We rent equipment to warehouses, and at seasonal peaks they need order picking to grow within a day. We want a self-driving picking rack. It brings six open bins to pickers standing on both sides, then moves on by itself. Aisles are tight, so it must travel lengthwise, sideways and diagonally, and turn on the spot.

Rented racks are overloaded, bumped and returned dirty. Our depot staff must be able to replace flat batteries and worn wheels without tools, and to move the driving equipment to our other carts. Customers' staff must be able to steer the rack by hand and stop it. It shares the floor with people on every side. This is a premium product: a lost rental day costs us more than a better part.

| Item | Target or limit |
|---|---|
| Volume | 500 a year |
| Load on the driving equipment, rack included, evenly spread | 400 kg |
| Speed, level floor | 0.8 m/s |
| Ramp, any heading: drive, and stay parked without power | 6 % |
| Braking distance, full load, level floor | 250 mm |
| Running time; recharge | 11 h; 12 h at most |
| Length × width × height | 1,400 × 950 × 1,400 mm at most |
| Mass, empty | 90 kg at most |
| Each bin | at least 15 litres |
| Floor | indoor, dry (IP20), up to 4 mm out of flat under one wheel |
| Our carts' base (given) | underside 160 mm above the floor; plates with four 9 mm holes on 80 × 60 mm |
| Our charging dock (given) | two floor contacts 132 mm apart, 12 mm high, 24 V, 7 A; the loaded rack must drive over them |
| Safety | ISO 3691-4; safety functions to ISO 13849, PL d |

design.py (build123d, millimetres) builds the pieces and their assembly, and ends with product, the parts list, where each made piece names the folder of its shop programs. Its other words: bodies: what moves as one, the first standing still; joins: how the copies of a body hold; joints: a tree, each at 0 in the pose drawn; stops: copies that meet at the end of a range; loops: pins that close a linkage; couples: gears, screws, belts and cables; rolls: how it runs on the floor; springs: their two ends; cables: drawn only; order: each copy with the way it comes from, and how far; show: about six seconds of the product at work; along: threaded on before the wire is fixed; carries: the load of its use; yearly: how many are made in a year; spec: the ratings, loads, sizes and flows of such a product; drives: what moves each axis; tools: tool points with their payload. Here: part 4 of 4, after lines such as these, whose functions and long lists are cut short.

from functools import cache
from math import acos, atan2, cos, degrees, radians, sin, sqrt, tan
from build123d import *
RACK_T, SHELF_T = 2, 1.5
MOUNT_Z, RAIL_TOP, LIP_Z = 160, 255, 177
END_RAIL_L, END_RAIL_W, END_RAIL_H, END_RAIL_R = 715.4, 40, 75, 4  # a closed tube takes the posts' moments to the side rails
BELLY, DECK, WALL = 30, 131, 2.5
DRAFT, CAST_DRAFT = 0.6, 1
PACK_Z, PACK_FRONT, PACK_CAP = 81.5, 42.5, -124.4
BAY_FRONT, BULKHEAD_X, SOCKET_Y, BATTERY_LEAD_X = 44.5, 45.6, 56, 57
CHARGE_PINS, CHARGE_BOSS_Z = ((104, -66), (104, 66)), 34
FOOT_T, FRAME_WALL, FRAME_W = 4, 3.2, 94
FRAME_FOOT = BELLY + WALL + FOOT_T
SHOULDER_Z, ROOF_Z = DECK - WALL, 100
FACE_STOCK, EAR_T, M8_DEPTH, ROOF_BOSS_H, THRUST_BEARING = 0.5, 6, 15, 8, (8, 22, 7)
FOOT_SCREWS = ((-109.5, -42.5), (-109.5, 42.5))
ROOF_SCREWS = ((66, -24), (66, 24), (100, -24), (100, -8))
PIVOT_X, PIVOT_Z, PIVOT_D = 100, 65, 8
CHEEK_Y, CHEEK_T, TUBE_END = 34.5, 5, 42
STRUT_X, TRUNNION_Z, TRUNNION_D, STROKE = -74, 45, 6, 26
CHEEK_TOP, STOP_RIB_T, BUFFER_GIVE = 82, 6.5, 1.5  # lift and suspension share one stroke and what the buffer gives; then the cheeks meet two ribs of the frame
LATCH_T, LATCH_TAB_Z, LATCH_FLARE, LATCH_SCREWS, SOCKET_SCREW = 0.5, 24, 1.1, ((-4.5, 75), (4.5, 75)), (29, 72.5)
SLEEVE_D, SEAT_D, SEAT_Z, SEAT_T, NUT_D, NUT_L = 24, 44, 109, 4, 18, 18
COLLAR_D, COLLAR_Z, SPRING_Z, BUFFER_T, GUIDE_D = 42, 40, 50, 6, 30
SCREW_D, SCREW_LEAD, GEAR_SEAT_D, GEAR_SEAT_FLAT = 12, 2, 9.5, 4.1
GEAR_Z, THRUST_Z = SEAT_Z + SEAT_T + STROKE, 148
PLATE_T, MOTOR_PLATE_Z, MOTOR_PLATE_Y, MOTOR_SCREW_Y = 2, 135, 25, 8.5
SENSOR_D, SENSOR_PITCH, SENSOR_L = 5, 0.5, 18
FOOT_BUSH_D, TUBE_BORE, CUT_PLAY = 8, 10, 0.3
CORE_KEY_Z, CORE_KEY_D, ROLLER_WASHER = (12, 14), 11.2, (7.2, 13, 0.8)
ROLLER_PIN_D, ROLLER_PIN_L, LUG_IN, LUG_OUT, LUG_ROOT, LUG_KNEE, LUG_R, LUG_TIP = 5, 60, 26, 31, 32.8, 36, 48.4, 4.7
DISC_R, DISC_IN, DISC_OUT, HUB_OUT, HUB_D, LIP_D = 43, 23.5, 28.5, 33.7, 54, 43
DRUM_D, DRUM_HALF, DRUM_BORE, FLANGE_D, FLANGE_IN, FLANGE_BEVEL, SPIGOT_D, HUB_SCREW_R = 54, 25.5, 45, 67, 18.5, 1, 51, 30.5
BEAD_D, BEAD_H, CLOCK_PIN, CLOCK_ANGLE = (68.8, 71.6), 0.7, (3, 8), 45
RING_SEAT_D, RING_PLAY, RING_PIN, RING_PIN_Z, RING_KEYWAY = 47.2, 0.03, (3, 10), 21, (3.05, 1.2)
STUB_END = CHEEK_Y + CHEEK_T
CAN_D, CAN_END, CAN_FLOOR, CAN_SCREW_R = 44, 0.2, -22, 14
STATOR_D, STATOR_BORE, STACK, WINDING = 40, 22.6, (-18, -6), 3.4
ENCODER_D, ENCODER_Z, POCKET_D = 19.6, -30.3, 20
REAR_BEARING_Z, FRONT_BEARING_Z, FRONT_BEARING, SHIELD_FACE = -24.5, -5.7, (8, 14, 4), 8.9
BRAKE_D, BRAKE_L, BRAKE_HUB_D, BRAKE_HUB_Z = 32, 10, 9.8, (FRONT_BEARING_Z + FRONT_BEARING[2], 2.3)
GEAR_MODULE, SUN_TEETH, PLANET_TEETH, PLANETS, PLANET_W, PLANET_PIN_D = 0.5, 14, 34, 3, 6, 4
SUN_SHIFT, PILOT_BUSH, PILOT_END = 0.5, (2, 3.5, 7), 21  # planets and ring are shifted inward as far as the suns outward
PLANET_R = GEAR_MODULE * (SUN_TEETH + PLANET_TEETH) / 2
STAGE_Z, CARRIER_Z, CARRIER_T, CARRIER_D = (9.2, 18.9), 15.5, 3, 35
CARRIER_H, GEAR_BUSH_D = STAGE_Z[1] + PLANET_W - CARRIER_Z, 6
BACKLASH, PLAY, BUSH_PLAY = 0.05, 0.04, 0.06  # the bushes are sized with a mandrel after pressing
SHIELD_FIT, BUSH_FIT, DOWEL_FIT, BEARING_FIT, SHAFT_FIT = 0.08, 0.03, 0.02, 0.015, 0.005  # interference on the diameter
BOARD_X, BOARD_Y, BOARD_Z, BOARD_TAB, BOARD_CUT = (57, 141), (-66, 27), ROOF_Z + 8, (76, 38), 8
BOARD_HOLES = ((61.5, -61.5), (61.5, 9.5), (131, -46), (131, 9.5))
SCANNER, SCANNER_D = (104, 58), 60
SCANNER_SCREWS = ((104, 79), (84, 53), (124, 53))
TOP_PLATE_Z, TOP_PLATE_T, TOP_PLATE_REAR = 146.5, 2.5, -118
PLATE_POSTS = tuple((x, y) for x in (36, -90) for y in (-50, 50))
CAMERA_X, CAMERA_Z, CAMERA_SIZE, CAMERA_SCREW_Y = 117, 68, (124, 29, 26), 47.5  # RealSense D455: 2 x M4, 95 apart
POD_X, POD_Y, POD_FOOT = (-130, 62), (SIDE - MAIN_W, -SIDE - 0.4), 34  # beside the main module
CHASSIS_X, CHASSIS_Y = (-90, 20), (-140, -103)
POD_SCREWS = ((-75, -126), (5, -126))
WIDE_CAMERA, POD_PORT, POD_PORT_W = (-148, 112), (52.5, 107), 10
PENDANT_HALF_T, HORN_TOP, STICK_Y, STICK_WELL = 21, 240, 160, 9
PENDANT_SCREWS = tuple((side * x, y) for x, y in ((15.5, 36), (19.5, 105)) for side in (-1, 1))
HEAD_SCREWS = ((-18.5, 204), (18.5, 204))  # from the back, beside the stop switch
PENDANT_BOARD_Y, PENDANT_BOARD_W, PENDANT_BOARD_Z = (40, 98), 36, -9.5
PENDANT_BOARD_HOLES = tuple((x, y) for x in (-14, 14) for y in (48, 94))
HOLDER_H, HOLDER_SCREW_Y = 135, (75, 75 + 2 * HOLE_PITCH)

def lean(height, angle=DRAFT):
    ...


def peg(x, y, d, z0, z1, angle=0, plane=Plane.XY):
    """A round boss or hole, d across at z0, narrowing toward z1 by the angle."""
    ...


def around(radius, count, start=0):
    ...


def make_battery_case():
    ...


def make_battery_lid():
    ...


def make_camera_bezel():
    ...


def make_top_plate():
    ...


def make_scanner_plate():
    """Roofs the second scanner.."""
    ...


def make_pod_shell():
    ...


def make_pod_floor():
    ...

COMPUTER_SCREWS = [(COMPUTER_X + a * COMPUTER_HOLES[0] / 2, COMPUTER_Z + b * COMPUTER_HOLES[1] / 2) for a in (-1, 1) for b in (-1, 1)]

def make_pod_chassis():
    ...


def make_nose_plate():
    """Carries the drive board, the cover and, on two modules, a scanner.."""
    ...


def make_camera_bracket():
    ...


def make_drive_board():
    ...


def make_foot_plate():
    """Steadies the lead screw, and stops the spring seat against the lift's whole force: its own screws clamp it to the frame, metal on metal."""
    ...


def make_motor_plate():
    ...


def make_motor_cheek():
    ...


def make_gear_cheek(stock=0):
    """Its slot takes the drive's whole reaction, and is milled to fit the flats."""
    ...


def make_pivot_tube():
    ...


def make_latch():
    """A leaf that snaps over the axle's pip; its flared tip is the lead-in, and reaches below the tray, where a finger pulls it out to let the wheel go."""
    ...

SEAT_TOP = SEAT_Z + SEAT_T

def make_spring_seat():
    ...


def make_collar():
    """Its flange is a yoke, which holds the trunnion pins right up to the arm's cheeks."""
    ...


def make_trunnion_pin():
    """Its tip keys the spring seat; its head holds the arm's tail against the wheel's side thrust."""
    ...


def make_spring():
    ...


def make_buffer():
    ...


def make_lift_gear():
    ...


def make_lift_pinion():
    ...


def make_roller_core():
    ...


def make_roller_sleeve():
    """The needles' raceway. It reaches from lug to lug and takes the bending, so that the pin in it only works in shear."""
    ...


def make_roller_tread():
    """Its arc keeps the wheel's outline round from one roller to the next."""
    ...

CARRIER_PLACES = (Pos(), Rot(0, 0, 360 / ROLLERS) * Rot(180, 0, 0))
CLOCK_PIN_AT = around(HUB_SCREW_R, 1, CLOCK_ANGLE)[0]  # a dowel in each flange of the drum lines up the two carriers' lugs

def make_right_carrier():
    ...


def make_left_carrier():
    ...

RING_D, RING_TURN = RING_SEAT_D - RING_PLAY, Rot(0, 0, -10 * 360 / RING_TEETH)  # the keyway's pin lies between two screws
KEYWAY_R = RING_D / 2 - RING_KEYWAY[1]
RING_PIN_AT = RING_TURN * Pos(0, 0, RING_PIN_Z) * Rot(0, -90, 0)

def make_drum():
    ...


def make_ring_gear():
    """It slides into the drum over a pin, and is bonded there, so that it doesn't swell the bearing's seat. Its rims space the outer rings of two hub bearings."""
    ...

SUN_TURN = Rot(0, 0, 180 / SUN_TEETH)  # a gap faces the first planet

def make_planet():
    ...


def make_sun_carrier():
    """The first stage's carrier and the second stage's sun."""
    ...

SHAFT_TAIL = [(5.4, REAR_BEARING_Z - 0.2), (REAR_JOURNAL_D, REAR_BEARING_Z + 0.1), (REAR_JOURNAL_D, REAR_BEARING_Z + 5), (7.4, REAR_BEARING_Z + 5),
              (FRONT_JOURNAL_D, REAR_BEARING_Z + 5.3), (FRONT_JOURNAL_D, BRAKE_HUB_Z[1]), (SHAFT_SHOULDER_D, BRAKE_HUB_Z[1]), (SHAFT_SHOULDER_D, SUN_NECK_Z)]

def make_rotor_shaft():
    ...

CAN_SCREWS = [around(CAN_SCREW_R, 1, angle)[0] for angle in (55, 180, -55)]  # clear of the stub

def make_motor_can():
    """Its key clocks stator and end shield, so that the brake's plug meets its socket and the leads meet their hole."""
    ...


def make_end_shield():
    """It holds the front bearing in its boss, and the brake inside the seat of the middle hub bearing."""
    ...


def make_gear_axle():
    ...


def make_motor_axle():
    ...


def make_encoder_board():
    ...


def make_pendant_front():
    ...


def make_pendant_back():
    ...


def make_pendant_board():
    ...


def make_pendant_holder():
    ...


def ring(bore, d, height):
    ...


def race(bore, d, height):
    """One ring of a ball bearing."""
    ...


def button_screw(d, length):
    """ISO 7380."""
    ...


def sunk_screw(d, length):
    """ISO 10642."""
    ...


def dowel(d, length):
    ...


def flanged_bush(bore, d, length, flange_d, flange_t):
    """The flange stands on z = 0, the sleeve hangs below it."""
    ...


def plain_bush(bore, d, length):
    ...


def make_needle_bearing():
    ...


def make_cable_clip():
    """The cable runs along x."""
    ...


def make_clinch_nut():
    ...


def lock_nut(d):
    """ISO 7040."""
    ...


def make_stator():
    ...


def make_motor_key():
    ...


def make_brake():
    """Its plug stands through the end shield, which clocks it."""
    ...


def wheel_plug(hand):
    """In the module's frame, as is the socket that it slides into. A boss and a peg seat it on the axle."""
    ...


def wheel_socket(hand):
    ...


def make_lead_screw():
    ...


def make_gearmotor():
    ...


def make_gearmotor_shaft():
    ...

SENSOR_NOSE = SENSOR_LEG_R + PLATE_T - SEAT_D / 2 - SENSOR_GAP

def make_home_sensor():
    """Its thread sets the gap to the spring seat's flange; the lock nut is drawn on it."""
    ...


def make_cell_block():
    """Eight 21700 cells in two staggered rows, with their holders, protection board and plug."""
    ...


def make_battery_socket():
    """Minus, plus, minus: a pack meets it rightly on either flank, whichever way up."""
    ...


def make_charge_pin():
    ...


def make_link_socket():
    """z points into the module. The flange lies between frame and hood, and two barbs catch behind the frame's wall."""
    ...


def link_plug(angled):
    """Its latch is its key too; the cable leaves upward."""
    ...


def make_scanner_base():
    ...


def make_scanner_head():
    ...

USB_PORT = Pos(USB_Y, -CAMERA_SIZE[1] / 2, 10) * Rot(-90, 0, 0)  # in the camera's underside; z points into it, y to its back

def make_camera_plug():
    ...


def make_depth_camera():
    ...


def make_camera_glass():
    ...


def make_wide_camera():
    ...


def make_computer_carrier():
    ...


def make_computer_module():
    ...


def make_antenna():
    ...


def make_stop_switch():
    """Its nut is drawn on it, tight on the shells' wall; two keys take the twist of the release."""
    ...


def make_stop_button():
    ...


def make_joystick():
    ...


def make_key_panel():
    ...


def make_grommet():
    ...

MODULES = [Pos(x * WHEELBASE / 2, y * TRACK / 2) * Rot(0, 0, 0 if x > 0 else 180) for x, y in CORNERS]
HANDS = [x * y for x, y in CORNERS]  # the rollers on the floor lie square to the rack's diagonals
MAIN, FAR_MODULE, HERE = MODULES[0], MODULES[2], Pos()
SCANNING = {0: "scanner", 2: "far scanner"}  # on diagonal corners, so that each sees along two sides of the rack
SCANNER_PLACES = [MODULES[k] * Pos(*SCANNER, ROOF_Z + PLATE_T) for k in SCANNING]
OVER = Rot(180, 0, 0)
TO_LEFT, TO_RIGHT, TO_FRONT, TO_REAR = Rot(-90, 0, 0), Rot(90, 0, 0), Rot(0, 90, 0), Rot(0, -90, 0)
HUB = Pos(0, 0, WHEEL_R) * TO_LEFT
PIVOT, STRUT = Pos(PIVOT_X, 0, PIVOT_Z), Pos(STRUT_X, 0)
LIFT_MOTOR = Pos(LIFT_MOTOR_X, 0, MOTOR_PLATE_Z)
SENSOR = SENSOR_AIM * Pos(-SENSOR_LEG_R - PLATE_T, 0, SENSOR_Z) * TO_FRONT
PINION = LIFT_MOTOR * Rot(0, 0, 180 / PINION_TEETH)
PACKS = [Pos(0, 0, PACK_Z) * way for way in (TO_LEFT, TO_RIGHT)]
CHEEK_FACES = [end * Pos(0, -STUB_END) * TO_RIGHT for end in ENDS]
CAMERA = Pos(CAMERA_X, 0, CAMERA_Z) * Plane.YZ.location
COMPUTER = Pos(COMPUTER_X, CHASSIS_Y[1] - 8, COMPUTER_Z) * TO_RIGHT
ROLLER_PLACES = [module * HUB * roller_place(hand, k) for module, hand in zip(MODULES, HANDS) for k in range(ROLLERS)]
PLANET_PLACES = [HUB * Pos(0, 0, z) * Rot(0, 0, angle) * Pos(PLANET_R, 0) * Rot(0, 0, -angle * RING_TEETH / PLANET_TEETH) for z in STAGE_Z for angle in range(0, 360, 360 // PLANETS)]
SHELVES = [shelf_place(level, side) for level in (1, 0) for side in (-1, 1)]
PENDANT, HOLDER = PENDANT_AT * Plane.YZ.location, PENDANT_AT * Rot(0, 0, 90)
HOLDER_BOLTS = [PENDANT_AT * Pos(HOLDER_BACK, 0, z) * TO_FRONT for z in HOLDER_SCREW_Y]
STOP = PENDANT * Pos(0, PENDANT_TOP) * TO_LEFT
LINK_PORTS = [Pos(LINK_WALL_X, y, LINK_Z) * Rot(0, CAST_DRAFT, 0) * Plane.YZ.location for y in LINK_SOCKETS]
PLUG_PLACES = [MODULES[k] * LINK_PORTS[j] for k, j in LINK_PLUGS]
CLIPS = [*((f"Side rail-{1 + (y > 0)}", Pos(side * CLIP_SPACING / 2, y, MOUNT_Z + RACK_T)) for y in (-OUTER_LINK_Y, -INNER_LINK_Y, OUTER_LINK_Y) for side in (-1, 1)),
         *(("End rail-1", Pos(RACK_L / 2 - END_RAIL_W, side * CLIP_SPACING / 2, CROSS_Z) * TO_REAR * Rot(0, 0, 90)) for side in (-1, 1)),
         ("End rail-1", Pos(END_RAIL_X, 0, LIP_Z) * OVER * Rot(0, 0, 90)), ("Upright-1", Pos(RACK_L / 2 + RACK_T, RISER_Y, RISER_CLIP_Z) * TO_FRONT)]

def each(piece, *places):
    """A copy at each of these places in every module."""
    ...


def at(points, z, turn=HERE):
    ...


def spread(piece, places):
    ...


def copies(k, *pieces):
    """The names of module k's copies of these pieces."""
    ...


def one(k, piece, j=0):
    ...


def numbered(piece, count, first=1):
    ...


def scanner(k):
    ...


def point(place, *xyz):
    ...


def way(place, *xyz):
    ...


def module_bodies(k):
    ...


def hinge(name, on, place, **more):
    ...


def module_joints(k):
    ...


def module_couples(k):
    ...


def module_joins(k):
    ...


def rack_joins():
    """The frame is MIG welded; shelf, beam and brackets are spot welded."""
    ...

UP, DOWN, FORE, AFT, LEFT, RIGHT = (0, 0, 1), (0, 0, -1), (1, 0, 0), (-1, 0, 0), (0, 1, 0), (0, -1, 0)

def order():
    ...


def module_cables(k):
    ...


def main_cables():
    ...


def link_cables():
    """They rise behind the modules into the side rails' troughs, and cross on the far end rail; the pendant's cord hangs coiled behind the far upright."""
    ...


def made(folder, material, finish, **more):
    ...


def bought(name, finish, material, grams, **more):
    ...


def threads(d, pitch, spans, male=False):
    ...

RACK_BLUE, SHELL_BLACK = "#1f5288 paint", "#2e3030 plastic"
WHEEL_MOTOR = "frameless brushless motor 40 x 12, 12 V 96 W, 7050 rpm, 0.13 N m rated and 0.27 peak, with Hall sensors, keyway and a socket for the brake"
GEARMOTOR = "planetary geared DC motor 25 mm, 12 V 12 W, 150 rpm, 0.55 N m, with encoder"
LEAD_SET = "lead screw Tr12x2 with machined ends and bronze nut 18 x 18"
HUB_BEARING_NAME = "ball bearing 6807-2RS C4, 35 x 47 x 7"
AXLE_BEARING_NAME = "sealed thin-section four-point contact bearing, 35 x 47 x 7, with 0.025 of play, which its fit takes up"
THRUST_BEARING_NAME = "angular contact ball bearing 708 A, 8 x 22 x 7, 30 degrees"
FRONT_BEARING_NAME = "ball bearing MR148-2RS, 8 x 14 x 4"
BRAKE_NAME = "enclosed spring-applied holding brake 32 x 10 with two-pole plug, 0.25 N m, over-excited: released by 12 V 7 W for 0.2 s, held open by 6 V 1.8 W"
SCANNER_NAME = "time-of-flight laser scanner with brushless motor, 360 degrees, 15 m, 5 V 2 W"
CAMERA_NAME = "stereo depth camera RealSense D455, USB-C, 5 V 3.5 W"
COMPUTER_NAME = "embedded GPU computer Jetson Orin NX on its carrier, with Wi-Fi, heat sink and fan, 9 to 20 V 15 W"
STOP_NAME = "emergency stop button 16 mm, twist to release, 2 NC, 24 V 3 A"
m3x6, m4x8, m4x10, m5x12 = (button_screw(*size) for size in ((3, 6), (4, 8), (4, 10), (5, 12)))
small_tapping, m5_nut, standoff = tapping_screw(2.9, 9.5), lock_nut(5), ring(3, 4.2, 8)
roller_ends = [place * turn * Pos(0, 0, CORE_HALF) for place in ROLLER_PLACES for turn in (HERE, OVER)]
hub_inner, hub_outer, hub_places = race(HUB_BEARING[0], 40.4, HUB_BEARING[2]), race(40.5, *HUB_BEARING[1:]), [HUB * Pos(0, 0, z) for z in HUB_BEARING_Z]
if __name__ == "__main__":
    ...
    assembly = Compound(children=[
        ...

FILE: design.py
        *each(make_charge_pin(), *at(CHARGE_PINS, BELLY)),  # Charge pin
        *each(ring(6.4, 12, 1.6), *at(CHARGE_PINS, CHARGE_BOSS_Z)),  # Charge washer
        *each(lock_nut(6), *at(CHARGE_PINS, CHARGE_BOSS_Z + 1.6)),  # Charge nut
        *each(make_battery_case(), *PACKS),  # Battery case
        *each(make_battery_lid(), *PACKS),  # Battery lid
        *each(make_cell_block(), *PACKS),  # Cell block
        *each(make_battery_socket(), *at([(0, SOCKET_Y), (0, -SOCKET_Y)], PACK_Z)),  # Battery socket
        *each(make_nose_plate(), Pos(0, 0, ROOF_Z)),  # Nose plate
        *[module * Pos(x, y, ROOF_Z + PLATE_T * (2 if module is MAIN and x > BOARD_X[0] + 30 else 1)) * m4x10 for module in MODULES for x, y in ROOF_SCREWS],  # Nose plate screw
        *each(standoff, *at(BOARD_HOLES, ROOF_Z)),  # Board standoff
        *each(make_drive_board(), Pos(0, 0, BOARD_Z)),  # Drive board
        *each(m3x6, *at(BOARD_HOLES, BOARD_Z + 1.6)),  # Board screw
        *each(make_link_socket(), *LINK_PORTS),  # Link socket
        *spread(link_plug(True), PLUG_PLACES[:-1]),  # Link plug
        PLUG_PLACES[-1] * link_plug(False),  # Terminator-1
        *spread(make_cable_clip(), [place for _, place in CLIPS]),  # Cable clip

        *each(make_motor_cheek(), Pos(0, -CHEEK_Y) * TO_RIGHT),  # Motor cheek
        *each(make_gear_cheek(), Pos(0, STUB_END) * TO_RIGHT),  # Gear cheek
        *each(make_pivot_tube(), PIVOT * TO_LEFT),  # Pivot tube
        *each(flanged_bush(PIVOT_D, TUBE_BORE, 9, 15, 1), *(PIVOT * turn * Pos(0, 0, TUBE_END) for turn in (TO_LEFT, TO_RIGHT))),  # Pivot bush
        *each(dowel(PIVOT_D, 100), PIVOT * TO_LEFT * Pos(0, 0, -50)),  # Pivot pin
        *each(make_latch(), *CHEEK_FACES),  # Latch
        *each(button_screw(3, 5), *(face * screw_place for face in CHEEK_FACES for screw_place in at(LATCH_SCREWS, LATCH_T))),  # Latch screw
        *spread(wheel_socket(1), MODULES[::2]),  # Right wheel socket
        *spread(wheel_socket(-1), MODULES[1::2]),  # Left wheel socket
        *each(m3x6, CHEEK_FACES[0] * Pos(*SOCKET_SCREW, 1)),  # Socket screw
        *each(make_spring_seat(), STRUT),  # Spring seat
        *each(make_collar(), STRUT),  # Collar
        *each(make_trunnion_pin(), *(STRUT * Pos(0, 0, TRUNNION_Z) * turn for turn in (TO_LEFT, TO_RIGHT))),  # Trunnion pin
        *each(make_spring(), STRUT * Pos(0, 0, SPRING_Z)),  # Spring
        *each(make_buffer(), STRUT * Pos(0, 0, SEAT_Z - BUFFER_T)),  # Buffer
        *each(make_lead_screw(), STRUT),  # Lead screw
        *each(ring(SCREW_D, NUT_D - PLAY, NUT_L), STRUT * Pos(0, 0, SEAT_TOP - NUT_L)),  # Lead nut
        *each(race(THRUST_BEARING[0], 12.5, THRUST_BEARING[2]), STRUT * Pos(0, 0, THRUST_Z)),  # Thrust bearing inner
        *each(race(12.6, *THRUST_BEARING[1:]), STRUT * Pos(0, 0, THRUST_Z)),  # Thrust bearing outer
        *each(make_foot_plate(), Pos(0, 0, FRAME_FOOT - FOOT_T)),  # Foot plate
        *each(m4x10, *at(FOOT_SCREWS, FRAME_FOOT - FOOT_T, OVER)),  # Foot screw
        *each(flanged_bush(6, FOOT_BUSH_D, FOOT_T, 12, 1), STRUT * Pos(0, 0, FRAME_FOOT)),  # Foot bush
        *each(make_lift_gear(), STRUT * Pos(0, 0, GEAR_Z)),  # Lift gear
        *each(make_lift_pinion(), PINION * Pos(0, 0, GEAR_Z + 0.3 - MOTOR_PLATE_Z)),  # Lift pinion
        *each(make_gearmotor(), LIFT_MOTOR),  # Gearmotor
        *each(make_gearmotor_shaft(), PINION),  # Gearmotor shaft
        *each(m3x6, *(LIFT_MOTOR * Pos(0, side * MOTOR_SCREW_Y, PLATE_T) for side in (-1, 1))),  # Gearmotor screw
        *each(make_motor_plate()),  # Motor plate
        *each(m4x10, *(LIFT_MOTOR * Pos(0, side * MOTOR_PLATE_Y) * OVER for side in (-1, 1))),  # Motor plate screw
        *each(make_home_sensor(), SENSOR),  # Home sensor

        *each(make_drum(), HUB),  # Drum
        *spread(make_right_carrier(), [module * HUB * turn for module, hand in zip(MODULES, HANDS) if hand > 0 for turn in CARRIER_PLACES]),  # Right carrier
        *spread(make_left_carrier(), [module * HUB * turn for module, hand in zip(MODULES, HANDS) if hand < 0 for turn in CARRIER_PLACES]),  # Left carrier
        *each(button_screw(3, 10), *(HUB * turn * place for turn in CARRIER_PLACES for place in at(around(HUB_SCREW_R, 4), DISC_OUT))),  # Carrier screw
        *each(dowel(*CLOCK_PIN), *(HUB * turn * Pos(*CLOCK_PIN_AT, DISC_IN - CLOCK_PIN[1] / 2) for turn in CARRIER_PLACES)),  # Carrier dowel
        *spread(make_roller_core(), ROLLER_PLACES),  # Roller core
        *spread(make_roller_tread(), ROLLER_PLACES),  # Roller tread
        *spread(make_needle_bearing(), roller_ends),  # Roller bearing
        *spread(ring(*ROLLER_WASHER), roller_ends),  # Roller washer
        *spread(make_roller_sleeve(), ROLLER_PLACES),  # Roller sleeve
        *spread(dowel(ROLLER_PIN_D, ROLLER_PIN_L), [place * Pos(0, 0, -ROLLER_PIN_L / 2) for place in ROLLER_PLACES]),  # Roller pin
        *each(hub_inner, *hub_places[:2]),  # Hub bearing inner
        *each(hub_outer, *hub_places[:2]),  # Hub bearing outer
        *each(hub_inner, hub_places[2]),  # Axle bearing inner
        *each(hub_outer, hub_places[2]),  # Axle bearing outer
        *each(make_ring_gear(), HUB * RING_TURN),  # Ring gear
        *each(dowel(*RING_PIN), HUB * RING_PIN_AT * Pos(0, 0, KEYWAY_R + 0.1)),  # Ring pin
        *each(make_planet(), *PLANET_PLACES),  # Planet
        *each(plain_bush(PLANET_PIN_D, GEAR_BUSH_D, PLANET_W), *PLANET_PLACES),  # Gear bush
        *each(plain_bush(*PILOT_BUSH), HUB * Pos(0, 0, CARRIER_Z)),  # Pilot bush
        *each(make_sun_carrier(), HUB * Pos(0, 0, CARRIER_Z)),  # Sun carrier
        *each(dowel(PLANET_PIN_D, 8), *(HUB * place for place in at(around(PLANET_R, PLANETS), CARRIER_Z + CARRIER_T - 8))),  # First stage pin
        *each(dowel(PLANET_PIN_D, 12), *(HUB * place for place in at(around(PLANET_R, PLANETS), STAGE_Z[1]))),  # Second stage pin
        *each(make_gear_axle(), HUB),  # Gear axle
        *each(make_motor_axle(), HUB * OVER),  # Motor axle
        *each(make_motor_can(), HUB),  # Motor can
        *each(sunk_screw(3, 10), *(HUB * place for place in at(CAN_SCREWS, CAN_FLOOR + 0.2))),  # Can screw
        *each(make_end_shield(), HUB),  # End shield
        *each(make_motor_key(), HUB),  # Motor key
        *each(make_brake(), HUB),  # Brake
        *each(ring(8 - DOWEL_FIT, BRAKE_HUB_D, BRAKE_HUB_Z[1] - BRAKE_HUB_Z[0]), HUB * Pos(0, 0, BRAKE_HUB_Z[0])),  # Brake hub
        *each(make_stator(), HUB),  # Stator
        *each(ring(8 + PLAY, STATOR_BORE - 0.8, STACK[1] - STACK[0]), HUB * Pos(0, 0, STACK[0])),  # Rotor
        *each(make_rotor_shaft(), HUB * SUN_TURN),  # Rotor shaft
        *each(race(6, 8.2, 5), HUB * Pos(0, 0, REAR_BEARING_Z)),  # Rear bearing inner
        *each(race(8.3, 13, 5), HUB * Pos(0, 0, REAR_BEARING_Z)),  # Rear bearing outer
        *each(race(FRONT_BEARING[0], 10.4, FRONT_BEARING[2]), HUB * Pos(0, 0, FRONT_BEARING_Z)),  # Front bearing inner
        *each(race(10.5, *FRONT_BEARING[1:]), HUB * Pos(0, 0, FRONT_BEARING_Z)),  # Front bearing outer
        *each(peg(0, 0, 5, 0, 2), HUB * Pos(0, 0, SHAFT_TAIL[0][1] - 2)),  # Encoder magnet
        *each(make_encoder_board(), HUB * Pos(0, 0, ENCODER_Z)),  # Encoder board
        *spread(wheel_plug(1), MODULES[::2]),  # Right wheel plug
        *spread(wheel_plug(-1), MODULES[1::2]),  # Left wheel plug

        MAIN * Pos(0, 0, TOP_PLATE_Z) * make_top_plate(),  # Top plate-1
        FAR_MODULE * Pos(0, 0, TOP_PLATE_Z) * make_scanner_plate(),  # Scanner plate-1
        *spread(small_tapping, [MODULES[k] * place for k in SCANNING for place in at(PLATE_POSTS, TOP_PLATE_Z + TOP_PLATE_T)]),  # Top plate screw
        *spread(make_scanner_base(), SCANNER_PLACES),  # Scanner base
        *spread(make_scanner_head(), SCANNER_PLACES),  # Scanner head
        *spread(m3x6, [MODULES[k] * place for k in SCANNING for place in at(SCANNER_SCREWS, ROOF_Z, OVER)]),  # Scanner screw
        MAIN * make_camera_bracket(),  # Camera bracket-1
        MAIN * make_camera_bezel(),  # Camera bezel-1
        MAIN * CAMERA * make_depth_camera(),  # Depth camera-1
        MAIN * CAMERA * make_camera_glass(),  # Camera glass-1
        MAIN * CAMERA * USB_PORT * make_camera_plug(),  # Camera plug-1
        *spread(m4x8, [MAIN * CAMERA * Pos(side * CAMERA_SCREW_Y, 0, -2 * PLATE_T) * OVER for side in (-1, 1)]),  # Camera screw
        MAIN * make_pod_shell(),  # Pod shell-1
        MAIN * Pos(0, 0, POD_FOOT - PLATE_T) * make_pod_floor(),  # Pod floor-1
        MAIN * make_pod_chassis(),  # Pod chassis-1
        *spread(make_clinch_nut(), [MAIN * place for place in at(POD_SCREWS, TOP_PLATE_Z - WALL - PLATE_T, OVER) + at(POD_SCREWS, POD_FOOT + PLATE_T)]),  # Clinch nut
        *spread(m4x10, [MAIN * place for place in at(POD_SCREWS, TOP_PLATE_Z + TOP_PLATE_T) + at(POD_SCREWS, POD_FOOT - PLATE_T, OVER)]),  # Pod screw
        *spread(standoff, [MAIN * Pos(x, CHASSIS_Y[1], z) * TO_RIGHT for x, z in COMPUTER_SCREWS]),  # Computer standoff
        MAIN * COMPUTER * make_computer_carrier(),  # Computer carrier-1
        MAIN * COMPUTER * make_computer_module(),  # Computer module-1
        *spread(m3x6, [MAIN * Pos(x, CHASSIS_Y[1] - 9.6, z) * TO_RIGHT for x, z in COMPUTER_SCREWS]),  # Computer screw
        MAIN * Pos(POD_X[1] - lean(WIDE_CAMERA[1] - POD_FOOT), *WIDE_CAMERA) * Rot(0, -DRAFT, 0) * TO_FRONT * make_wide_camera(),  # Wide camera-1
        MAIN * Pos(-118, -130, SHOULDER_Z) * make_antenna(),  # Antenna-1

        PENDANT * make_pendant_front(),  # Pendant front-1
        PENDANT * Rot(0, 180, 0) * make_pendant_back(),  # Pendant back-1
        *spread(small_tapping, [PENDANT * place for place in at(PENDANT_SCREWS, WALL) + at(HEAD_SCREWS, -WALL, OVER)]),  # Pendant screw
        PENDANT * Pos(0, 0, PENDANT_BOARD_Z) * make_pendant_board(),  # Pendant board-1
        *spread(small_tapping, [PENDANT * place for place in at(PENDANT_BOARD_HOLES, PENDANT_BOARD_Z + 1.6)]),  # Pendant board screw
        STOP * make_stop_switch(),  # Stop switch-1
        STOP * make_stop_button(),  # Stop button-1
        PENDANT * Pos(0, STICK_Y, PENDANT_HALF_T - STICK_WELL) * make_joystick(),  # Joystick-1
        PENDANT * Pos(0, 0, PENDANT_HALF_T - 0.6) * make_key_panel(),  # Key panel-1
        PENDANT * TO_RIGHT * make_grommet(),  # Grommet-1
        HOLDER * make_pendant_holder(),  # Pendant holder-1
        *spread(m5x12, [bolt * Pos(0, 0, WALL + lean(HOLDER_H + 5 - z)) for bolt, z in zip(HOLDER_BOLTS, HOLDER_SCREW_Y)]),  # Holder screw
        *spread(m5_nut, [bolt * Pos(0, 0, -RACK_T) * OVER for bolt in HOLDER_BOLTS]),  # Holder nut
    ])

FOUR = range(len(MODULES))
SET_KG, SET_PAYLOAD_KG = 22.7, 400
RACK_KG = 56  # rack, bins and pendant: an estimate from their sheet and wall sizes
product = {
    "name": "Robotic wheel set under a picking rack",
    "yearly": 500,
    "pieces": {
        **{name: made(name.lower().replace(" ", "_"), "steel DC01", RACK_BLUE) for name in ("Side rail", "Top rail", "Top beam", "Shelf", "Shelf beam", "Bracket")},
        **{name: made(name.lower(), "structural steel S355", RACK_BLUE) for name in ("Post", "Upright")},
        "End rail": made("end_rail", "mild steel S235", RACK_BLUE),
        "Adapter": made("adapter", "mild steel S235", "zinc steel"),
        "Bin": made("bin", "PP", "#1d4a82 plastic"),
        **{name: made(name.lower().replace(" ", "_"), "PC-ABS", SHELL_BLACK) for name in ("Tray", "Main cover", "Support cover", "Scanner cover", "Hood", "Camera bezel", "Pod shell", "Pendant holder")},
        **{name: made(name.lower().replace(" ", "_"), "PC-ABS V0", SHELL_BLACK) for name in ("Battery case", "Battery lid")},
        **{name: made(name.lower().replace(" ", "_"), "PC-ABS", "#f0a81c plastic") for name in ("Pendant front", "Pendant back")},
        **{name: made(name.lower().replace(" ", "_"), "aluminium 5052-H32", "#2e3030 paint") for name in ("Top plate", "Scanner plate", "Pod floor")},
        **{name: made(name.lower().replace(" ", "_"), "aluminium 5052-H32", "aluminium") for name in ("Nose plate", "Wheel guard", "Camera bracket", "Pod chassis")},
        **{name: made(name.lower().replace(" ", "_"), "aluminium A380", "#2e3030 paint") for name in ("Frame", "Right carrier", "Left carrier")},
        **{name: made(name.lower().replace(" ", "_"), "mild steel S235", "zinc steel") for name in ("Pivot tube", "Motor plate")},
        **{name: made(name.lower().replace(" ", "_"), "structural steel S355", "zinc steel") for name in ("Motor cheek", "Gear cheek", "Foot plate")},
        **{name: made(name.lower().replace(" ", "_"), "aluminium 6061-T6", "aluminium") for name in ("Drum", "Motor can", "End shield", "Spring seat")},
        **{name: made(name.lower().replace(" ", "_"), "alloy steel 42CrMo4", "blackened steel") for name in ("Motor axle", "Gear axle", "Rotor shaft", "Ring gear", "Trunnion pin")},
        **{name: made(name.lower().replace(" ", "_"), "sintered steel", "steel") for name in ("Planet", "Sun carrier", "Lift gear", "Lift pinion")},
        "Collar": made("collar", "free-cutting steel 11SMnPb30", "blackened steel"),
        "Roller core": made("roller_core", "free-cutting steel 11SMnPb30", "blackened steel"),
        "Roller sleeve": made("roller_sleeve", "bearing steel 100Cr6", "steel"),
        "Light bar": made("light_bar", "PC", "#7dff3c plastic"),
        "Latch": made("latch", "stainless spring steel 301", "stainless steel", flexible=True),
        "Spring": made("spring", "spring steel", "blackened steel"),
        "Buffer": made("buffer", "rubber NBR", "black rubber"),
        "Roller tread": made("roller_tread", "TPU", "black rubber"),
        "Drive board": made("drive_board", "FR4", "green plastic"),
        "Encoder board": made("encoder_board", "FR4", "green plastic"),
        "Pendant board": made("pendant_board", "FR4", "green plastic"),
        **{name: {"bought": size} for size, names in {
            "ISO4762 M8x20": ["Mounting screw"], "ISO4762 M3x8": ["Resistor screw"], "ISO7380 M5x12": ["Shelf screw", "Holder screw"], "ISO7040 M5": ["Shelf nut", "Holder nut"],
            "ISO7089 M6": ["Charge washer"], "ISO7040 M6": ["Charge nut"],
            "ISO7380 M4x12": ["Tray screw"], "ISO7380 M4x10": ["Nose plate screw", "Motor plate screw", "Foot screw", "Guard screw", "Pod screw"], "ISO7380 M4x8": ["Camera screw"], "ISO7380 M3x10": ["Carrier screw"],
            "ISO7380 M3x6": ["Board screw", "Socket screw", "Gearmotor screw", "Scanner screw", "Computer screw"], "ISO7380 M3x5": ["Latch screw"], "ISO10642 M3x10": ["Hood screw", "Can screw"],
            "TAPPING 3.5x13": ["Cover screw"], "TAPPING 2.9x9.5": ["Top plate screw", "Pendant screw", "Pendant board screw"], "STANDOFF M3x8": ["Board standoff", "Computer standoff"], "CLINCH M4": ["Clinch nut"],
            "ISO2338 8x100": ["Pivot pin"], "ISO2338 3x8": ["Carrier dowel"], "ISO2338 3x10": ["Ring pin"],
            "BEARING 686": ["Rear bearing inner", "Rear bearing outer"],
            "MAGNET 5x2": ["Encoder magnet"]}.items() for name in names},
        "Hub bearing inner": bought(HUB_BEARING_NAME, "steel", "steel", 12),
        "Hub bearing outer": bought(HUB_BEARING_NAME, "steel", "steel", 17),
        "Axle bearing inner": bought(AXLE_BEARING_NAME, "steel", "steel", 12),
        "Axle bearing outer": bought(AXLE_BEARING_NAME, "steel", "steel", 17),
        "Thrust bearing inner": bought(THRUST_BEARING_NAME, "steel", "steel", 4),
        "Thrust bearing outer": bought(THRUST_BEARING_NAME, "steel", "steel", 8),
        "Front bearing inner": bought(FRONT_BEARING_NAME, "steel", "steel", 0.8),
        "Front bearing outer": bought(FRONT_BEARING_NAME, "steel", "steel", 1.4),
        "Roller bearing": bought("drawn-cup needle bearing HK0709, 7 x 11 x 9, greased, 3 kN", "steel", "steel", 2.6),
        "Roller washer": bought("PTFE-faced thrust washer 7 x 13 x 0.8", "bronze", "bronze", 0.6),
        "Roller pin": bought("hardened and ground dowel pin ISO 8734 A 5 x 60, 60 HRC", "steel", "steel", 9.2),
        "First stage pin": bought("hardened and ground dowel pin ISO 8734 A 4 x 8, 60 HRC", "steel", "steel", 0.8),
        "Second stage pin": bought("hardened and ground dowel pin ISO 8734 A 4 x 12, 60 HRC", "steel", "steel", 1.2),
        "Motor key": bought("parallel key DIN 6885 B 2 x 2 x 18", "steel", "steel", 0.6),
        "Braking resistor": bought("aluminium-housed wirewound resistor 4.7 ohm, rated 25 W on a heat sink, with lead and keyed plug", "aluminium", "aluminium", 14),
        "Brake": bought(BRAKE_NAME, "steel", "steel", 48),
        "Brake hub": bought(BRAKE_NAME, "steel", "steel", 0.8),
        "Gear bush": bought("sintered bronze bush 4 x 6 x 6", "bronze", "bronze", 0.7),
        "Pilot bush": bought("self-lubricating polymer bush 2 x 3.5 x 7", "yellow plastic", "acetal (POM)", 0.07),
        "Pivot bush": bought("flanged sintered bronze bush 8 x 10 x 10", "bronze", "bronze", 2.7),
        "Foot bush": bought("flanged sintered bronze bush 6 x 8 x 5", "bronze", "bronze", 1.1),
        "Stator": bought(WHEEL_MOTOR, "copper", "steel", 78),
        "Rotor": bought(WHEEL_MOTOR, "steel", "steel", 28),
        "Gearmotor": bought(GEARMOTOR, "steel", "steel", 125, threads=threads(3, 0.5, [((0, side * MOTOR_SCREW_Y, 0), (0, side * MOTOR_SCREW_Y, -6)) for side in (-1, 1)])),
        "Gearmotor shaft": bought(GEARMOTOR, "steel", "steel", 2),
        "Lead screw": bought(LEAD_SET, "steel", "steel", 88, threads=threads(SCREW_D, SCREW_LEAD, [((0, 0, GEAR_Z), (0, 0, FRAME_FOOT + 2))], True)),
        "Lead nut": bought(LEAD_SET, "bronze", "bronze", 23, threads=threads(SCREW_D, SCREW_LEAD, [((0, 0, NUT_L), (0, 0, 0))])),
        "Home sensor": bought("inductive proximity sensor M5 x 18, 1 mm on all metals, PNP, 10 to 30 V, with lock nut", "steel", "stainless steel", 3,
                              threads=threads(SENSOR_D, SENSOR_PITCH, [((0, 0, 0), (0, 0, SENSOR_NOSE))], True)),
        **{f"{hand} wheel plug": bought(f"blind-mate blade plug, {hand.lower()}-hand key, 3 power contacts 25 A and 12 signal", "black plastic", "PBT", 8) for hand in ("Right", "Left")},
        **{f"{hand} wheel socket": bought(f"blind-mate blade socket, {hand.lower()}-hand key, floating by 0.5 mm, 3 power contacts 25 A and 12 signal", "black plastic", "PBT", 5) for hand in ("Right", "Left")},
        "Cell block": bought("lithium-ion cell block 4S2P 21700, 14.4 V 9.6 Ah, with plug, and a protection board that reads its thermistor", "#3f7f5f plastic", "steel", 660),

        "Battery socket": bought("blade battery connector, 3 contacts 30 A", "black plastic", "PBT", 6),
        "Charge pin": bought("sprung charging contact M6, gold-plated, 10 A", "brass", "brass", 3, threads=threads(6, 1, [((0, 0, 3), (0, 0, 13.5))], True)),
        "LED strip": bought("addressable RGB LED strip, 3 lamps, 5 V 0.5 W", "white plastic", "FR4", 1),
        "Link socket": bought("keyed snap-in panel socket 18 x 12, 8 contacts 8 A", "black plastic", "PA6", 4),
        "Link plug": bought("latching angled cable plug, 8 contacts 8 A, with moulded strain relief", "black plastic", "PA6", 9),
        "Terminator": bought("latching terminating plug, 120 ohm between the two CAN contacts, the other six open", "black plastic", "PA6", 4),
        "Scanner base": bought(SCANNER_NAME, "black plastic", "PC", 85, threads=threads(3, 0.5, [((x - SCANNER[0], y - SCANNER[1], 0), (x - SCANNER[0], y - SCANNER[1], 7)) for x, y in SCANNER_SCREWS])),
        "Scanner head": bought(SCANNER_NAME, "#101418 plastic", "PC", 30),
        "Depth camera": bought(CAMERA_NAME, "aluminium", "aluminium", 105, threads=threads(4, 0.7, [((side * CAMERA_SCREW_Y, 0, 0), (side * CAMERA_SCREW_Y, 0, 6)) for side in (-1, 1)])),
        "Camera glass": bought(CAMERA_NAME, "#101418 plastic", "glass", 11),
        "Camera plug": bought("angled USB-C plug of a ready-made USB 3 lead, 0.4 m", "black plastic", "PVC", 3),
        "Wide camera": bought("USB board camera with ultra-wide lens, 5 V 1 W", "#101418 plastic", "PC", 12),
        "Computer carrier": bought(COMPUTER_NAME, "green plastic", "FR4", 75),
        "Computer module": bought(COMPUTER_NAME, "black paint", "aluminium", 100),
        "Antenna": bought("adhesive Wi-Fi antenna, 2.4 and 5 GHz", "black plastic", "FR4", 2),
        "Stop switch": bought(STOP_NAME, "black plastic", "PA6", 18),
        "Stop button": bought(STOP_NAME, "#b3202a plastic", "PA6", 6),
        "Joystick": bought("Hall thumb joystick, 2 axes, 5 V, with adhesive flange for a 22 mm hole", "black rubber", "PA6", 14),
        "Key panel": bought("membrane key panel, manual-mode and power keys with lamps", "white plastic", "PET", 3),
        **{name: bought("slit cable grommet for an 18 mm hole in a 3 mm wall", "black rubber", "rubber", 1.1) for name in ("Lead grommet", "Wall grommet")},
        "Rail grommet": bought("slit oblong cable grommet for a 24 x 52 slot in a 2 mm wall", "black rubber", "rubber", 2),
        "Plate grommet": bought("slit cable grommet for a 12 mm hole in a 2 mm wall", "black rubber", "rubber", 0.6),
        "Cable clip": bought("self-adhesive cable clip for 6 mm cable", "black plastic", "PA6", 0.6),
        "Grommet": bought("cable grommet with strain relief, for 6 mm cable", "grey rubber", "rubber", 2),
    },
    "bodies": {"frame": [], **{name: scanner(k)[1:] for k, name in SCANNING.items()}, **{name: names for k in FOUR for name, names in module_bodies(k).items()}},
    # Glue is retaining compound on round metal seats, and adhesive film under clips, strips and panels; the battery lids are welded by ultrasound.
    # The screws of wheel, arm and lift also go in with thread-locking compound, the hub bearings' outer rings with retaining compound, and the braking resistor
    # sits on thermal paste on its masked pad; these aren't listed
    "joins": [*rack_joins(), *(join for k in FOUR for join in module_joins(k)),
              *([name, "Pod chassis-1", "press"] for name in numbered("Clinch nut", 4) + numbered("Computer standoff", 4)),
              ["Camera plug-1", "Depth camera-1", "press"], ["Wide camera-1", "Pod shell-1", "glue"], ["Antenna-1", "Pod shell-1", "glue"], ["Key panel-1", "Pendant front-1", "glue"], ["Joystick-1", "Pendant front-1", "glue"],
              ["Pendant back-1", "Pendant holder-1", "rests"], ["Pendant front-1", "Pendant holder-1", "rests"]],
    # 26 at the strut is 15 at the wheel. Lift and suspension share that stroke: at 27.5 together the arm's cheeks meet the frame's ribs, and the body rests on its wheel.
    # The charge pins stand 25 above the floor empty and 16 laden; lowered they come to 10, whatever the load, on dock contacts 12 high, which takes 2 of their 3 mm. The tray stays 14 clear.
    "joints": [*(joint for k in FOUR for joint in module_joints(k)), *(hinge(name, "frame", MODULES[k] * Pos(*SCANNER, DECK)) for k, name in SCANNING.items())],
    "loops": [{"between": [f"arm {k + 1}", f"collar {k + 1}"], "type": "slot", "at": point(MODULES[k], STRUT_X, 0, TRUNNION_Z), "axis": way(MODULES[k], *LEFT),
               "along": way(MODULES[k], PIVOT_X - STRUT_X, 0, PIVOT_Z - TRUNNION_Z)} for k in FOUR],
    "couples": [couple for k in FOUR for couple in module_couples(k)],
    "stops": [stop for k in FOUR for stop in (
        {"joint": f"lift {k + 1}", "at": 0, "between": copies(k, "Spring seat", "Foot plate")},
        {"joint": f"lift {k + 1}", "at": STROKE, "between": copies(k, "Spring seat", "Lift gear")},
        {"joint": f"suspension {k + 1}", "at": 0, "between": [one(k, "Trunnion pin"), one(k, "Spring seat")]},
        {"joint": f"suspension {k + 1}", "at": STROKE, "between": copies(k, "Collar", "Buffer")})],
    "springs": [{"copy": one(k, "Spring"), "from": [f"collar {k + 1}", point(MODULES[k], STRUT_X, 0, SPRING_Z)], "to": [f"seat {k + 1}", point(MODULES[k], STRUT_X, 0, SEAT_Z)]} for k in FOUR],
    # Wheel: two planetary stages, 46 to 1 together. The motors stop the full load; without power the brakes on their shafts hold it on a 6 % slope.
    # Lift: 0.55 N m x 2 x 0.95 on Tr12x2, packed with grease (friction 0.15), gives 850 N at 2.5 mm/s; the full load asks 600 N, and the screw locks itself
    "drives": [*({"joint": f"wheel {k + 1}", "by": copies(k, "Stator", "Rotor"), "rated": 5, "peak": 10, "speed": 917, "brake": True} for k in FOUR),
               *({"joint": f"lift {k + 1}", "by": copies(k, "Gearmotor", "Gearmotor shaft"), "rated": 850, "peak": 1200, "speed": 2.5, "brake": False} for k in FOUR),
               *({"joint": name, "by": scanner(k), "rated": 0.005, "peak": 0.01, "speed": 3600} for k, name in SCANNING.items())],
    "rolls": {"along": [1, 0, 0], "wheels": [[f"wheel {k + 1}", *copies(k, "Roller tread")] for k in FOUR]},
    # What the four modules carry, less the rack and its bins
    "tools": [{"on": "End rail-3", "at": [0, 0, LIP_Z + END_RAIL_H], "payload_kg": SET_PAYLOAD_KG - RACK_KG}],
    "carries": [{"on": numbered("Shelf", len(SHELVES)), "newtons": round(9.81 * (SET_PAYLOAD_KG - RACK_KG))}],
    # Rails of each module: battery, 14.4 V, 25 A, from its two cell blocks, each behind its own fuse and ideal diode, so that no pack feeds another; drives, 14.4 V, 25 A, behind two stop
    # transistors in series, with a brake chopper; system, 14.4 V, 3 A, behind the on-off transistor; 5 V, 2 A from the step-down converter; 3.3 V, 0.3 A from the regulator.
    # Auxiliary rail, 14.4 V: each module feeds it through a 2 A fuse and an ideal diode; it serves computer and pendant, and is dead when the set is off.
    # Braking resistor, 3.6 A pulsed: the chopper, by its own lead. It takes 15 W all the way down a 6 % slope with the full load, and gives them to the frame and the rack.
    # Dock rail, 24 V, 6.2 A: from the charge pins through a 10 A fuse, and to each link, 4.7 A at most, through a 7 A fuse. Each module's charger takes 1.55 A from it, and gives 2 A, to 16.9 V,
    # through diodes to the packs. It needs neither controller nor packs: it wakes flat packs with 0.3 A, ends at 0.2 A, and tells the controller while it charges.
    # Away from the dock it revives a flat module with 0.3 A at most from the auxiliary rail, so that its brake opens and its lift works; a whole flat set takes 24 V by a lead in the terminator's socket.
    # Wheel motor, 20.4 A peak and 9.6 A rated: three-phase bridge with two phase shunts, by the wheel lead (3 x 0.75 mm2 ETFE and 9 x 0.09), socket and plug. Its Hall sensors, the encoder board
    # and the brake, 0.6 A to release and 0.3 A to stay open, use the thin cores. The brake's coil returns through three transistors in series: the controller's, and one for each stop line.
    # Lift motor, 1.4 A peak, and its encoder: H-bridge and controller inputs, by the lift lead. Home sensor: controller input, by its own lead. Light bars: 5 V and one data line, in a chain.
    # Links, 3 x 0.75 mm2 and 5 x 0.14: dock rail, auxiliary rail, ground, CAN, two stop lines and a wake line. Only the pendant feeds the stop lines; the modules only listen.
    # Each line is fed through one channel of the field monitor, on the pendant's board, and one NC contact of the stop button in series.
    # Field monitor: two controllers each get both scans by CAN, and hold them against a protective field that is switched by the wheels' speed and direction, one by the Hall sensors and one by the encoders.
    # Each keeps its line up only by pulsing, and reads the other's output back. An echo in the field, a late scan, or a scan that lacks the echo of its own module's boss ends the pulses.
    # When a line falls, by the monitor, the button or a broken cable, the controllers brake, which takes 0.5 s; after 0.8 s its transistors cut the drive rail and open the brake's
    # own circuit, so that the brakes close whatever the controller does and however fast the wheel turns.
    # Pendant, on a link cable that ends in a Micro-Fit plug: its board makes 5 V and 3.3 V from the auxiliary rail, reads joystick and keys, lights their lamps, and ends the CAN bus. The power key grounds the wake line, which starts
    # every module; held for 3 s, it has them switch off.
    # Each scanner takes 5 V and a serial line from its module's drive board. Main module: the computer, with its fan, takes 14.4 V, 1.1 A and CAN from that board, and feeds both cameras by USB.
    # The support modules have the same board, and leave the sockets that they don't need empty.
    "cables": [*(wire for k in FOUR for wire in module_cables(k)), *main_cables(), *link_cables()],
    "order": order(),
    "show": [{"move": {"roll": -600, **dict.fromkeys(SCANNING.values(), 1440)}, "seconds": 2},
             {"move": {f"{joint} {k + 1}": to for k in FOUR for joint, to in (("lift", STROKE), ("suspension", BUFFER_GIVE))}, "seconds": 1.2},
             {"move": {f"{joint} {k + 1}": 0 for k in FOUR for joint in ("lift", "suspension")}, "seconds": 1.2},
             {"move": {"roll": 0, **dict.fromkeys(SCANNING.values(), 2880)}, "seconds": 2}],
    "spec": {"grams": round(1000 * (SET_KG + RACK_KG)), "volts": 14.4, "ip": 20, "run_hours": 11},
}
